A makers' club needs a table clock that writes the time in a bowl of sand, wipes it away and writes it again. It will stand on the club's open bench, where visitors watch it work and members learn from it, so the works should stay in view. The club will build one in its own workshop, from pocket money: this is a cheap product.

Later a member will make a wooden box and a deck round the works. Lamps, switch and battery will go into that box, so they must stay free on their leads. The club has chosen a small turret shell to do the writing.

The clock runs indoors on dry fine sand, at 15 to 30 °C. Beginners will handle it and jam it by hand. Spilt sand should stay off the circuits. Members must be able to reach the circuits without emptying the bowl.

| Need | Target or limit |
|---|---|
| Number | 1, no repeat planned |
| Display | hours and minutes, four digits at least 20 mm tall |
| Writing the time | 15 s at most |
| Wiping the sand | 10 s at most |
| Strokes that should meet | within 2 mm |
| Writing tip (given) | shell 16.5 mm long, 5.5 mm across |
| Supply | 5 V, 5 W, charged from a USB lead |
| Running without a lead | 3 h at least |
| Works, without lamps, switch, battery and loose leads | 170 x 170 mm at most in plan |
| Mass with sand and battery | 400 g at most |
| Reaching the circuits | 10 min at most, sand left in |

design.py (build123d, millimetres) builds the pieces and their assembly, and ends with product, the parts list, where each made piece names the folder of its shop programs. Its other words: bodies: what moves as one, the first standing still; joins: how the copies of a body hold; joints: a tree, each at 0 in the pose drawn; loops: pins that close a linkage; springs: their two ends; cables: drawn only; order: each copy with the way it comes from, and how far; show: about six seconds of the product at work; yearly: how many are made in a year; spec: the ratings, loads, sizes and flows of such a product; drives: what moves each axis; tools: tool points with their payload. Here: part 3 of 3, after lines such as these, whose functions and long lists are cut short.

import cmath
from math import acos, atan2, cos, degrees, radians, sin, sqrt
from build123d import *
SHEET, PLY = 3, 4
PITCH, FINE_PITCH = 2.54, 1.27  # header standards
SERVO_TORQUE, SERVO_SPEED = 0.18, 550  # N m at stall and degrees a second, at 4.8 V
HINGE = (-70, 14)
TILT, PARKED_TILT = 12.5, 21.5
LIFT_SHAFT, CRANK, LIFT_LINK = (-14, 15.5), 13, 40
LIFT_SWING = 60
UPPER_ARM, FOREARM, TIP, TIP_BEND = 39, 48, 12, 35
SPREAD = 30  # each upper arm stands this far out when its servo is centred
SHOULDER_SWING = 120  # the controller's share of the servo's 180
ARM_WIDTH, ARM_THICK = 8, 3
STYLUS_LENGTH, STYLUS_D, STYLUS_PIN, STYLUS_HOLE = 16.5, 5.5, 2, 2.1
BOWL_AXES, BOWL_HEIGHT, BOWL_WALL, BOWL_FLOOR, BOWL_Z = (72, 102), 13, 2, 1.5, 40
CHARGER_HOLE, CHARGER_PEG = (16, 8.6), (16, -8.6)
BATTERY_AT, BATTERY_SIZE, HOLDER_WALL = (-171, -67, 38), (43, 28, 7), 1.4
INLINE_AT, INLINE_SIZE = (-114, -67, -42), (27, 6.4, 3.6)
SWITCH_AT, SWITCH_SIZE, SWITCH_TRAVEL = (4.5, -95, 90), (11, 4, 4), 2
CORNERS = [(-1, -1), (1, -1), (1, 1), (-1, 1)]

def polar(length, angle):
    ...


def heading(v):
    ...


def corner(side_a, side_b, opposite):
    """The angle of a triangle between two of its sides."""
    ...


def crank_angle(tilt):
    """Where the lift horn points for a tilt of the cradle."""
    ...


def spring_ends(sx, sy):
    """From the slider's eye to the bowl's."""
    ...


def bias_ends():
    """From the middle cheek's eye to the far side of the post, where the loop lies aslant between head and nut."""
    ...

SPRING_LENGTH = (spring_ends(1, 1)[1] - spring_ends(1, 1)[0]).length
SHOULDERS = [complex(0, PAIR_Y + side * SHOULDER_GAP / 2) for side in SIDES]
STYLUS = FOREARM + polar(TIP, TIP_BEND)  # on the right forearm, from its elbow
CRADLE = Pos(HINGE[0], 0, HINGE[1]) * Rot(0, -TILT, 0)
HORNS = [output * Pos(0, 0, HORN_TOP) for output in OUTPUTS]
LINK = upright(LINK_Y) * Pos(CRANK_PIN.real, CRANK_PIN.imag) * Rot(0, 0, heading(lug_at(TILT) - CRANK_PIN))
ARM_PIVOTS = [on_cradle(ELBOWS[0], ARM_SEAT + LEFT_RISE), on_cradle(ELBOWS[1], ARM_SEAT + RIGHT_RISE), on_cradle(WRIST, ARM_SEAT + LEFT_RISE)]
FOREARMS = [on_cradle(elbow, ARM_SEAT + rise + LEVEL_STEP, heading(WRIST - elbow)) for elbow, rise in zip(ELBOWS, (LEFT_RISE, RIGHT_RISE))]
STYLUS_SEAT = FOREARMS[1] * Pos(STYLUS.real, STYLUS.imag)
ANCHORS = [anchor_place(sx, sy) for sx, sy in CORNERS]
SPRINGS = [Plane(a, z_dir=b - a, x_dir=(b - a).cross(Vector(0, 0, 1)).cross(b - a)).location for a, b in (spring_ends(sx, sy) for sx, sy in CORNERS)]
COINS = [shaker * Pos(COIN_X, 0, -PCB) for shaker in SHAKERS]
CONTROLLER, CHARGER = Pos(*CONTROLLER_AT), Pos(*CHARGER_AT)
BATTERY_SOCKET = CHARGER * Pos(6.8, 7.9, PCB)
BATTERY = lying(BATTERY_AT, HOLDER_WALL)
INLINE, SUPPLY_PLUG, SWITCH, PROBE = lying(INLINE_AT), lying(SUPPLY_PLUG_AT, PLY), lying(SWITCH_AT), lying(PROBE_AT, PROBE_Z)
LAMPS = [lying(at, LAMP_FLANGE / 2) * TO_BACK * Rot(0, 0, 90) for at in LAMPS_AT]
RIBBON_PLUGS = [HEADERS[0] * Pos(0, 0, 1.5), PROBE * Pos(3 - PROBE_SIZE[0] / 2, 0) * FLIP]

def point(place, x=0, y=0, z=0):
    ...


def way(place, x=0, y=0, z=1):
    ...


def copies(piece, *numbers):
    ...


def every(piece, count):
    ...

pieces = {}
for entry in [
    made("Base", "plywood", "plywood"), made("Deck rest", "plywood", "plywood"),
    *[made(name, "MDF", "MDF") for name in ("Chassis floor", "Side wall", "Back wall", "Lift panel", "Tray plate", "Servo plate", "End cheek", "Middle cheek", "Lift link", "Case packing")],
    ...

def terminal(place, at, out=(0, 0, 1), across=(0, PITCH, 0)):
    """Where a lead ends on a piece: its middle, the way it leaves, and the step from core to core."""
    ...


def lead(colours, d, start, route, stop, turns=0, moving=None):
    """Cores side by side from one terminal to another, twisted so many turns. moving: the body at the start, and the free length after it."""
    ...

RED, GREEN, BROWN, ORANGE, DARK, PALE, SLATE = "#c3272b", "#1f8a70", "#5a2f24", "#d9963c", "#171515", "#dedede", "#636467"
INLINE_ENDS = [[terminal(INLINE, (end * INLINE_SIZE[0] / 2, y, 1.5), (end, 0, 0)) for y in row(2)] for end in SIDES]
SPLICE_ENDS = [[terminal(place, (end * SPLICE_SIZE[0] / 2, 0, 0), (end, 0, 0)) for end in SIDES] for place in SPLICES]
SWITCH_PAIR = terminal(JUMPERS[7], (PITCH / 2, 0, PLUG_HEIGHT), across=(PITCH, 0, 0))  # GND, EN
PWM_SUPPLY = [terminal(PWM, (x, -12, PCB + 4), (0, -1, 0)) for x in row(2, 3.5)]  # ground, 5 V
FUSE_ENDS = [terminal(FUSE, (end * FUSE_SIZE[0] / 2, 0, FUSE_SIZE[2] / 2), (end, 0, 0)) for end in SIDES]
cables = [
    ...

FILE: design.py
    *lead([RED], 1.2, FUSE_ENDS[0], [(1.5, -45.5, 12.5)], PWM_SUPPLY[1]),
    *lead([BROWN, BROWN], 1, SWITCH_PAIR, [(29, -74, 39), (26, -69, 41.5), (22, -70, 45.5), (20.5, -79, 47), (18.5, -89, 42), (15.5, -92, 32), (10, -93, 21)],
          terminal(SWITCH, (PITCH / 2, 0, SWITCH_SIZE[2] + 3), across=(PITCH, 0, 0))),
    # battery
    *lead([RED, DARK], 1.8, terminal(BATTERY, (-BATTERY_SIZE[0] / 2, BATTERY_SIZE[1] / 4, 3), (-1, 0, 0), (0, 2, 0)), [(-208, -77.5, 4), (-216.5, -63.5, 3.5),
          (-194, -43.5, 2.5), (-177, -41, 2), (-162.5, -38, 3.5), (-148.5, -42, 3), (-134, -50, 2)], terminal(INLINE, (-INLINE_SIZE[0] / 2, 0, 1.5),
          (-1, 0, 0))),
    *lead([RED], 1.8, INLINE_ENDS[1][0], [(-93, -86, 1.5), (-78.5, -97.5, 1), (-67.5, -104, 1), (-54, -108, 1), (-38, -110.5, 1), (-22, -110, 1),
          (-9.5, -108.5, 1), (4, -108, 1), (16, -102.5, 1.5)], SPLICE_ENDS[0][0]),
    *lead([DARK], 1.8, INLINE_ENDS[1][1], [(-91.5, -84, 1.5), (-77, -96, 1), (-66.5, -102, 1), (-54, -106, 1), (-38, -108, 1), (-23, -108, 1.5),
          (-10, -107.5, 3.5), (5, -107.5, 4.5), (20, -104, 3), (32, -99, 2)], SPLICE_ENDS[1][0]),
    *lead([RED], 1.2, SPLICE_ENDS[0][1], [(42, -89, 4), (57.5, -83.5, 6.5), (65, -72, 7.5), (67, -58, 9.5), (63, -46.5, 12.5), (55.5, -41, 14.5),
          (45, -42, 15.5), (40, -47, 15.5)], terminal(BATTERY_SOCKET, (1, 5.25, 2.7), (0, 1, 0))),
    *lead([DARK], 1.2, SPLICE_ENDS[1][1], [(60, -81, 2.5), (68, -71, 5), (70, -57, 8), (65, -44.5, 12), (55.5, -38.5, 14.5), (43.5, -40, 15.5), (38, -46, 15.5)], terminal(BATTERY_SOCKET, (-1, 5.25, 2.7), (0, 1, 0))),
    # debug ribbon
    *lead([RED] + 9 * [SLATE], FINE_PITCH / 2, terminal(RIBBON_PLUGS[0], (-2.1, 0, 4), (-1, 0, 0), (0, FINE_PITCH / 2, 0)), [(-72, -66, 20.5), (-72, -65, 32),
          (-76, -64, 41.5), (-84, -62, 45), (-95.5, -54.5, 42), (-110.5, -39.5, 32.5), (-130.5, -26.5, 28.5), (-144.5, -26.5, 26.5), (-158.5, -34, 23.5),
          (-172.5, -45.5, 23.5), (-179.5, -58.5, 24.5), (-176, -73, 22.5), (-157, -93, 18), (-145.5, -107, 12.5), (-137, -119, 7), (-128, -125, 3.5),
          (-117, -125, 1.5)], terminal(RIBBON_PLUGS[1], (-2.1, 0, 4), (-1, 0, 0), (0, FINE_PITCH / 2, 0))),
]


# ---------------------------------------------------------------- motion

def pen_at(x, y):
    """Both shoulders' moves that bring the stylus over x, y in the bowl."""
    tip = complex(x - HINGE[0], y)
    reach = tip - SHOULDERS[1]
    right = heading(reach) + corner(UPPER_ARM, abs(reach), abs(STYLUS))
    elbow = SHOULDERS[1] + polar(UPPER_ARM, right)
    reach = elbow + (tip - elbow) * FOREARM / STYLUS - SHOULDERS[0]
    left = heading(reach) - corner(UPPER_ARM, abs(reach), FOREARM)
    return {"left shoulder": round(-left - SPREAD, 1), "right shoulder": round(right - SPREAD, 1)}


def lift_to(tilt):
    return {"lift": round(crank_angle(tilt) - crank_angle(TILT), 1)}


def ramps(*moves):
    """Moves of the servos in turn, each as long as its largest swing takes."""
    steps = []
    for move in moves:
        swing = max(abs(angle - pose[joint]) for joint, angle in move.items())
        steps.append({"move": move, "seconds": round(max(swing / RAMP_SPEED, 0.2), 2)})
        pose.update(move)
    return steps


def arm_pivot(k):
    return [f"{piece}-{k}" for piece in ("Pivot screw", "Pivot sleeve", "Pivot washer", "Thrust washer", "Wave washer", "Cap washer", "Pivot nut")]


def hinge(name, on, moves, place, axis=(0, 0, 1), **more):
    return {"name": name, "type": "hinge", "on": on, "moves": moves, "at": point(place), "axis": way(place, *axis), **more}


# The time 7:14, read from the back wall's side: the strokes of each digit, as x and y in the bowl
DIGITS = [[(-14, -30), (-14, -18), (-2, -22), (10, -26)], [(-8, -8), (-14, -3), (-2, -3), (10, -3)], [(-14, 9), (0, 6), (0, 19)], [(-10, 15), (0, 15), (10, 15)]]
TRAVEL_TILT = 7  # the tip clears the sand by 4 at least
SHAKE = 0.5  # degrees: the 0.4 mm that the bowl sways as the motors pass its resonance; at full speed 0.03 mm and 2.8 g
RAMP_SPEED = 120  # degrees a second on average, 180 at the top of the ramp
CENTRED = {"left shoulder": 0, "right shoulder": 0}
pose = {"lift": 0, **CENTRED}
show = [{"light": True, "seconds": 0.2}]
for stroke in DIGITS:
    show += ramps(pen_at(*stroke[0]), lift_to(0), *(pen_at(*spot) for spot in stroke[1:]), lift_to(TRAVEL_TILT))
show += ramps(lift_to(PARKED_TILT), {"left shoulder": 90 - SPREAD, "right shoulder": -SPREAD})
show += [{"move": {"shake": SHAKE * (-1) ** k * (k < 8), "left shaker": 360 * k, "right shaker": 360 * k}, "seconds": 0.1, "steady": True} for k in range(1, 9)]
show += ramps(CENTRED, lift_to(TILT))

bodies = {
    "frame": ["Base-1"],
    "cradle": ["Servo plate-1", *every("End cheek", 2), "Middle cheek-1", *every("Cheek screw", 3), *every("Cheek nut", 3), *every("Servo case", 2), *every("Servo screw", 4), *every("Servo nut", 4),
               *every("Hinge bush", 2), "Lug screw-1", "Lug sleeve-1", "Lug washer-1", "Lug nut-1"],
    "lift crank": ["Servo output-3", "Lift horn-1", "Lift horn screw-1", "Crank sleeve-1", *every("Crank washer", 2), "Crank screw-1", "Crank nut-1"],
    "lift link": ["Lift link-1", "Crank bush-1", "Lug bush-1"],
    "left upper arm": ["Servo output-1", "Shoulder horn-1", "Left upper arm-1", "Left shaft screw-1", "Left horn screw-1", *arm_pivot(1)],
    "right upper arm": ["Servo output-2", "Shoulder horn-2", "Right upper arm-1", "Right shaft screw-1", "Right horn screw-1", *arm_pivot(2)],
    "left forearm": ["Left forearm-1"],
    "right forearm": ["Right forearm-1", "Stylus-1", "Stylus pin-1", *arm_pivot(3)],
    "bowl": ["Bowl-1", "Sand-1", *every("Shaker board", 2), *every("Shaker terminal", 4), *every("Shaker motor", 2), *every("Shaker screw", 4), *every("Shaker nut", 4)],
    "left weight": ["Shaker rotor-1"],
    "right weight": ["Shaker rotor-2"],
    "switch knob": ["Switch knob-1"],
}

LOWEST = lift_to(-0.5)["lift"]  # half a degree below level leaves 0.7 mm to set the writing depth
# Each shoulder runs through its range with the other centred, once the stylus is over the bowl's rim.
# For moves of both, the controller keeps the elbows 26 to 92 apart: the forearms neither fold up nor come into line (96).
SWING = [-SHOULDER_SWING / 2, SHOULDER_SWING / 2]
joints = [
    hinge("lift", "frame", "lift crank", HORNS[2], range=[LOWEST, LOWEST + LIFT_SWING]),
    hinge("crank pin", "lift crank", "lift link", LINK),
    hinge("tilt", "frame", "cradle", CRADLE, (0, -1, 0)),
    hinge("left shoulder", "cradle", "left upper arm", HORNS[0], (0, 0, -1), range=SWING, after=lift_to(PARKED_TILT)),
    hinge("right shoulder", "cradle", "right upper arm", HORNS[1], range=SWING, after=lift_to(PARKED_TILT)),
    hinge("left elbow", "left upper arm", "left forearm", FOREARMS[0]),
    hinge("right elbow", "right upper arm", "right forearm", FOREARMS[1]),
    hinge("shake", "frame", "bowl", Pos(*point(SPRINGS[0], z=SPRING_LENGTH / 2)), range=[-SHAKE, SHAKE], flexes="Spring-1"),  # the bowl floats every way on four springs
    hinge("left shaker", "bowl", "left weight", COINS[0]),
    hinge("right shaker", "bowl", "right weight", COINS[1]),
    {"name": "switch", "type": "slide", "on": "frame", "moves": "switch knob", "at": point(SWITCH, z=SWITCH_SIZE[2] / 2), "axis": way(SWITCH, 1, 0, 0), "range": [0, SWITCH_TRAVEL]},
]


# ---------------------------------------------------------------- assembly

def put(names, towards=(0, 0, 1), travel=40):
    return {"put": [names] if isinstance(names, str) else names, "from": list(towards), "travel": travel}


def first(*names):
    return {"put": list(names)}


def group(name, *steps):
    return {"group": name, "steps": list(steps)}


BELOW, NEAR, FAR, BACK, FRONT = (0, 0, -1), (0, -1, 0), (0, 1, 0), (1, 0, 0), (-1, 0, 0)
RISE, DROP = way(CRADLE), way(CRADLE, 0, 0, -1)
order = [
    group("clock", first("Clock module-1", "Cell contact-1"), put("Cell clip-1")),
    group("floor", first("Chassis floor-1"), put(every("Board spacer", 6)), put("PWM board-1"), put("@clock"), put(every("Board screw", 4)),
          put(every("Guard spacer", 2)), put("Clock guard-1"), put(every("Guard screw", 2)), put(every("Board nut", 6), BELOW), put("Backup cell-1", NEAR, 22),
          put("Post nut-1"), put("Post screw-1"), put("Post nut-2", BELOW)),
    first("Base-1"), put("@floor"), put(every("Foot screw", 2), BELOW), put(every("Foot nut", 2)), put(every("Tie nut", 2), BELOW),
    put("Charger stand-1"), put(every("Stand nut", 2), BELOW), put("Stand screw-1"),
    group("lift servo", first("Servo case-3", "Servo output-3")),
    group("crank", first("Lift link-1"), put(["Crank bush-1", "Lug bush-1"], NEAR), put("Crank sleeve-1", NEAR), put("Crank washer-2", NEAR), put("Crank screw-1", NEAR),
          put("Crank washer-1", FAR), put("Lift horn-1", FAR), put("Crank nut-1", FAR)),
    group("lift", first("Lift panel-1"), put("@lift servo", FAR), put(copies("Servo nut", 5, 6), FAR), put(copies("Servo screw", 5, 6), NEAR), put("@crank", NEAR), put("Lift horn screw-1", NEAR)),
    put("@lift"), put(every("Side wall", 2)),
    group("middle cheek", first("Middle cheek-1"), put("Cheek nut-2", NEAR, 15)),
    group("cradle", first("Servo plate-1"), put(["Servo case-1", "Servo output-1"], DROP), put(["Servo case-2", "Servo output-2"], DROP), put(every("Servo nut", 4), DROP), put(every("Servo screw", 4), RISE),
          put("@middle cheek", DROP), put(every("End cheek", 2), DROP), put("Cheek nut-1", NEAR, 15), put("Cheek nut-3", FAR, 15), put(every("Cheek screw", 3), RISE),
          put("Hinge bush-1", NEAR), put("Hinge bush-2", FAR), put("Hinge sleeve-1", NEAR), put("Hinge sleeve-2", FAR)),
    put("@cradle", travel=60), put(every("Hinge washer", 2), FRONT, 20), put("Hinge screw-1", NEAR), put("Hinge screw-2", FAR), put("Hinge nut-1", FAR, 20), put("Hinge nut-2", NEAR, 20),
    put("Lug washer-1", BACK, 12), put("Lug sleeve-1", FAR), put("Lug screw-1", FAR), put("Lug nut-1", NEAR, 20), put("Bias spring-1", NEAR, 15),
    put(every("Lead plug", 11)[::2]), put(every("Lead plug", 11)[1::2]), put(every("Bus plug", 3)), put("Fuse-1"), {"put": ["Lead tie-1"], "in_place": "tied"},
    put("Back wall-1", BACK), put(copies("Back nut", 1, 2), NEAR, 15), put("Back nut-3", FAR, 15), put(every("Back screw", 3), BACK),
    group("bowl", first("Bowl-1"), put(every("Shaker board", 2) + every("Shaker terminal", 4), BELOW), put(every("Shaker motor", 2) + every("Shaker rotor", 2), BELOW), put(every("Shaker screw", 4)), put(every("Shaker nut", 4), BELOW)),
    group("tray", first("Tray plate-1"), put("Spring carrier-1"), put(every("Carrier screw", 4)), put(every("Carrier nut", 4), BELOW), put(every("Slider", 4)),
          *[put(f"Tension nut-{k + 1}", way(anchor, 1, 0, 0), 8) for k, anchor in enumerate(ANCHORS)],
          *[put(f"Tension screw-{k + 1}", way(anchor, -1, 0, 0)) for k, anchor in enumerate(ANCHORS)], put(every("Deck rest", 4)), put(copies("Deck rest", 5, 6, 7, 8))),
    put("@tray"), put(every("Tie screw", 2), travel=50),
    put("@bowl"), put(every("Spring", 4)),
    put("Case packing-1"), put("Controller case-1", NEAR), put(every("Case screw", 2), BELOW), put(every("Case nut", 2)),
    group("controller", first("Controller board-1"), put(every("Socket strip", 2) + every("Socket contacts", 2)), put(every("Debug header", 2))),
    put("@controller", FRONT, 60), put("Controller screw-1"),
    group("charger", first("Charger board-1", "USB socket-1", "Charging socket-1", "Battery socket-1"), put(["Charger strip-1", "Charger contacts-1"])),
    {**put("@charger", travel=10), "turn": {"at": point(CHARGER, *CHARGER_PEG), "axis": [0, 0, 1], "angle": 5}}, put("Charger screw-1"), put("Battery plug-1", FAR, 12),
    put(every("Jumper plug", 9)[::2]), put(every("Jumper plug", 9)[1::2]), put("Ribbon plug-1"), put("Supply plug-1", BACK),
    # the linkage is stacked on its sleeves and screwed tight on the bench, and goes onto both shafts as one
    group("pen", first("Right forearm-1"), put("Stylus pin-1", DROP), put("Stylus-1", DROP), put("Pivot sleeve-3", DROP), put("Pivot screw-3", DROP)),
    group("left arm", first("Left upper arm-1"), put("Shoulder horn-1", DROP), put("Left horn screw-1", RISE), put("Pivot sleeve-1", DROP), put("Pivot screw-1", DROP), put("Pivot washer-1", RISE)),
    group("linkage", first("Right upper arm-1"), put("Shoulder horn-2", DROP), put("Right horn screw-1", RISE), put("Pivot sleeve-2", DROP), put("Pivot screw-2", DROP), put("Pivot washer-2", RISE), put("@pen", RISE),
          put("Pivot washer-3", RISE), put("Left forearm-1", RISE), put("@left arm", DROP), *[put(every(piece, 3), RISE) for piece in ("Thrust washer", "Wave washer", "Cap washer", "Pivot nut")]),
    put("@linkage", RISE), put(["Left shaft screw-1", "Right shaft screw-1"], RISE),
    put("Battery holder-1"), put("Battery-1"), put(["Inline plug-1", "Plus splice-1", "Minus splice-1"]), put(["Switch body-1", "Switch knob-1"]),
    put(every("Lamp", 4) + copies("Lamp resistor", 1, 3)), put(copies("Lamp resistor", 2, 4)), *[put(f"Lamp sleeve-{k + 1}", way(LAMPS[k // 2], 0, 0, -1), 5) for k in range(8)],
    group("probe", first("Debug probe-1", "Probe sleeve-1"), put("Ribbon plug-2", BELOW)), put("@probe"),
    {"put": ["Sand-1"], "path": [[0, 0, BOWL_HEIGHT - 1], [BOWL_AXES[0] + 10, 0, 0]]},  # poured last, over the rim
]

joins = [
    *[[f"Deck rest-{k}", "Tray plate-1", "glue"] for k in range(1, 5)], *[[f"Deck rest-{k + 4}", f"Deck rest-{k}", "glue"] for k in range(1, 5)],
    *[[f"Side wall-{k}", "Chassis floor-1", "glue"] for k in (1, 2)],  # the walls stay put when the tray is off
    *[[name, "Base-1", "glue"] for name in every("Tie nut", 2)],  # epoxy keeps them in their traps when the screws are out
    *[[f"Pivot sleeve-{k}", f"{link}-1", "glue"] for k, link in enumerate(["Left upper arm", "Right upper arm", "Right forearm"], 1)],
    *[[f"Hinge bush-{k}", f"End cheek-{k}", "glue"] for k in (1, 2)], *[[f"{name} bush-1", "Lift link-1", "glue"] for name in ("Crank", "Lug")],
    ["Stylus-1", "Right forearm-1", "glue"], ["Stylus pin-1", "Right forearm-1", "glue"], ["Sand-1", "Bowl-1", "rests"],
    *[[f"Shaker motor-{k}", f"Shaker board-{k}", "glue"] for k in (1, 2)],
    *[[name, "Controller board-1", "solder"] for name in every("Socket strip", 2) + every("Debug header", 2)], ["Charger strip-1", "Charger board-1", "solder"],
    *[[f"Jumper plug-{k}", contacts, "press"] for k, contacts in enumerate(copies("Socket contacts", 1, 1, 1, 2, 2) + 4 * ["Charger contacts-1"], 1)],
    *[[name, "PWM board-1", "press"] for name in every("Lead plug", 11) + every("Bus plug", 2)], ["Bus plug-3", "Clock module-1", "press"],
    ["Cell clip-1", "Clock module-1", "solder"], ["Backup cell-1", "Cell clip-1", "clamp"],
    ["Ribbon plug-1", "Debug header-1", "press"], ["Ribbon plug-2", "Debug probe-1", "press"], ["Battery plug-1", "Battery socket-1", "press"],
    ["Supply plug-1", "Base-1", "rests"], ["Fuse-1", "Chassis floor-1", "rests"], ["Battery-1", "Battery holder-1", "rests"],
    *[[f"Lamp sleeve-{k + 1}", f"Lamp-{k // 2 + 1}", "crimp"] for k in range(8)],  # shrunk by heat over a soldered joint
]

product = {
    "name": "Sea-shell sand clock",
    "yearly": 1,
    "pieces": pieces,
    "bodies": bodies,
    "joins": joins,
    "joints": joints,
    "loops": [
        {"between": ["lift link", "cradle"], "at": point(LINK, LIFT_LINK, 0, SHEET / 2), "axis": [0, 1, 0]},
        {"between": ["left forearm", "right forearm"], "at": point(ARM_PIVOTS[2], z=ARM_THICK), "axis": RISE},
    ],
    "drives": [
        *[{"joint": joint, "by": [f"Servo case-{k}", f"Servo output-{k}"], "rated": SERVO_TORQUE / 3, "peak": SERVO_TORQUE, "speed": SERVO_SPEED, "brake": False} for k, joint in enumerate(["left shoulder", "right shoulder", "lift"], 1)],
        *[{"joint": joint, "by": [f"Shaker motor-{k}", f"Shaker rotor-{k}"], "rated": 0.00005, "peak": 0.0001, "speed": 54000, "brake": False} for k, joint in enumerate(["left shaker", "right shaker"], 1)],
    ],
    "tools": [{"on": "Stylus-1", "at": point(STYLUS_SEAT, z=-STYLUS_LENGTH), "payload_kg": 0.005}],
    "springs": [
        *[{"copy": f"Spring-{k}", "from": ["frame", list(spring_ends(*sides)[0])], "to": ["bowl", list(spring_ends(*sides)[1])]} for k, sides in enumerate(CORNERS, 1)],
        {"copy": "Bias spring-1", "from": ["cradle", list(bias_ends()[0])], "to": ["frame", list(bias_ends()[1])]},
    ],
    "cables": cables,
    "order": order,
    "show": show,
    "spec": {"grams": 303, "volts": 5, "watts": 5},
}
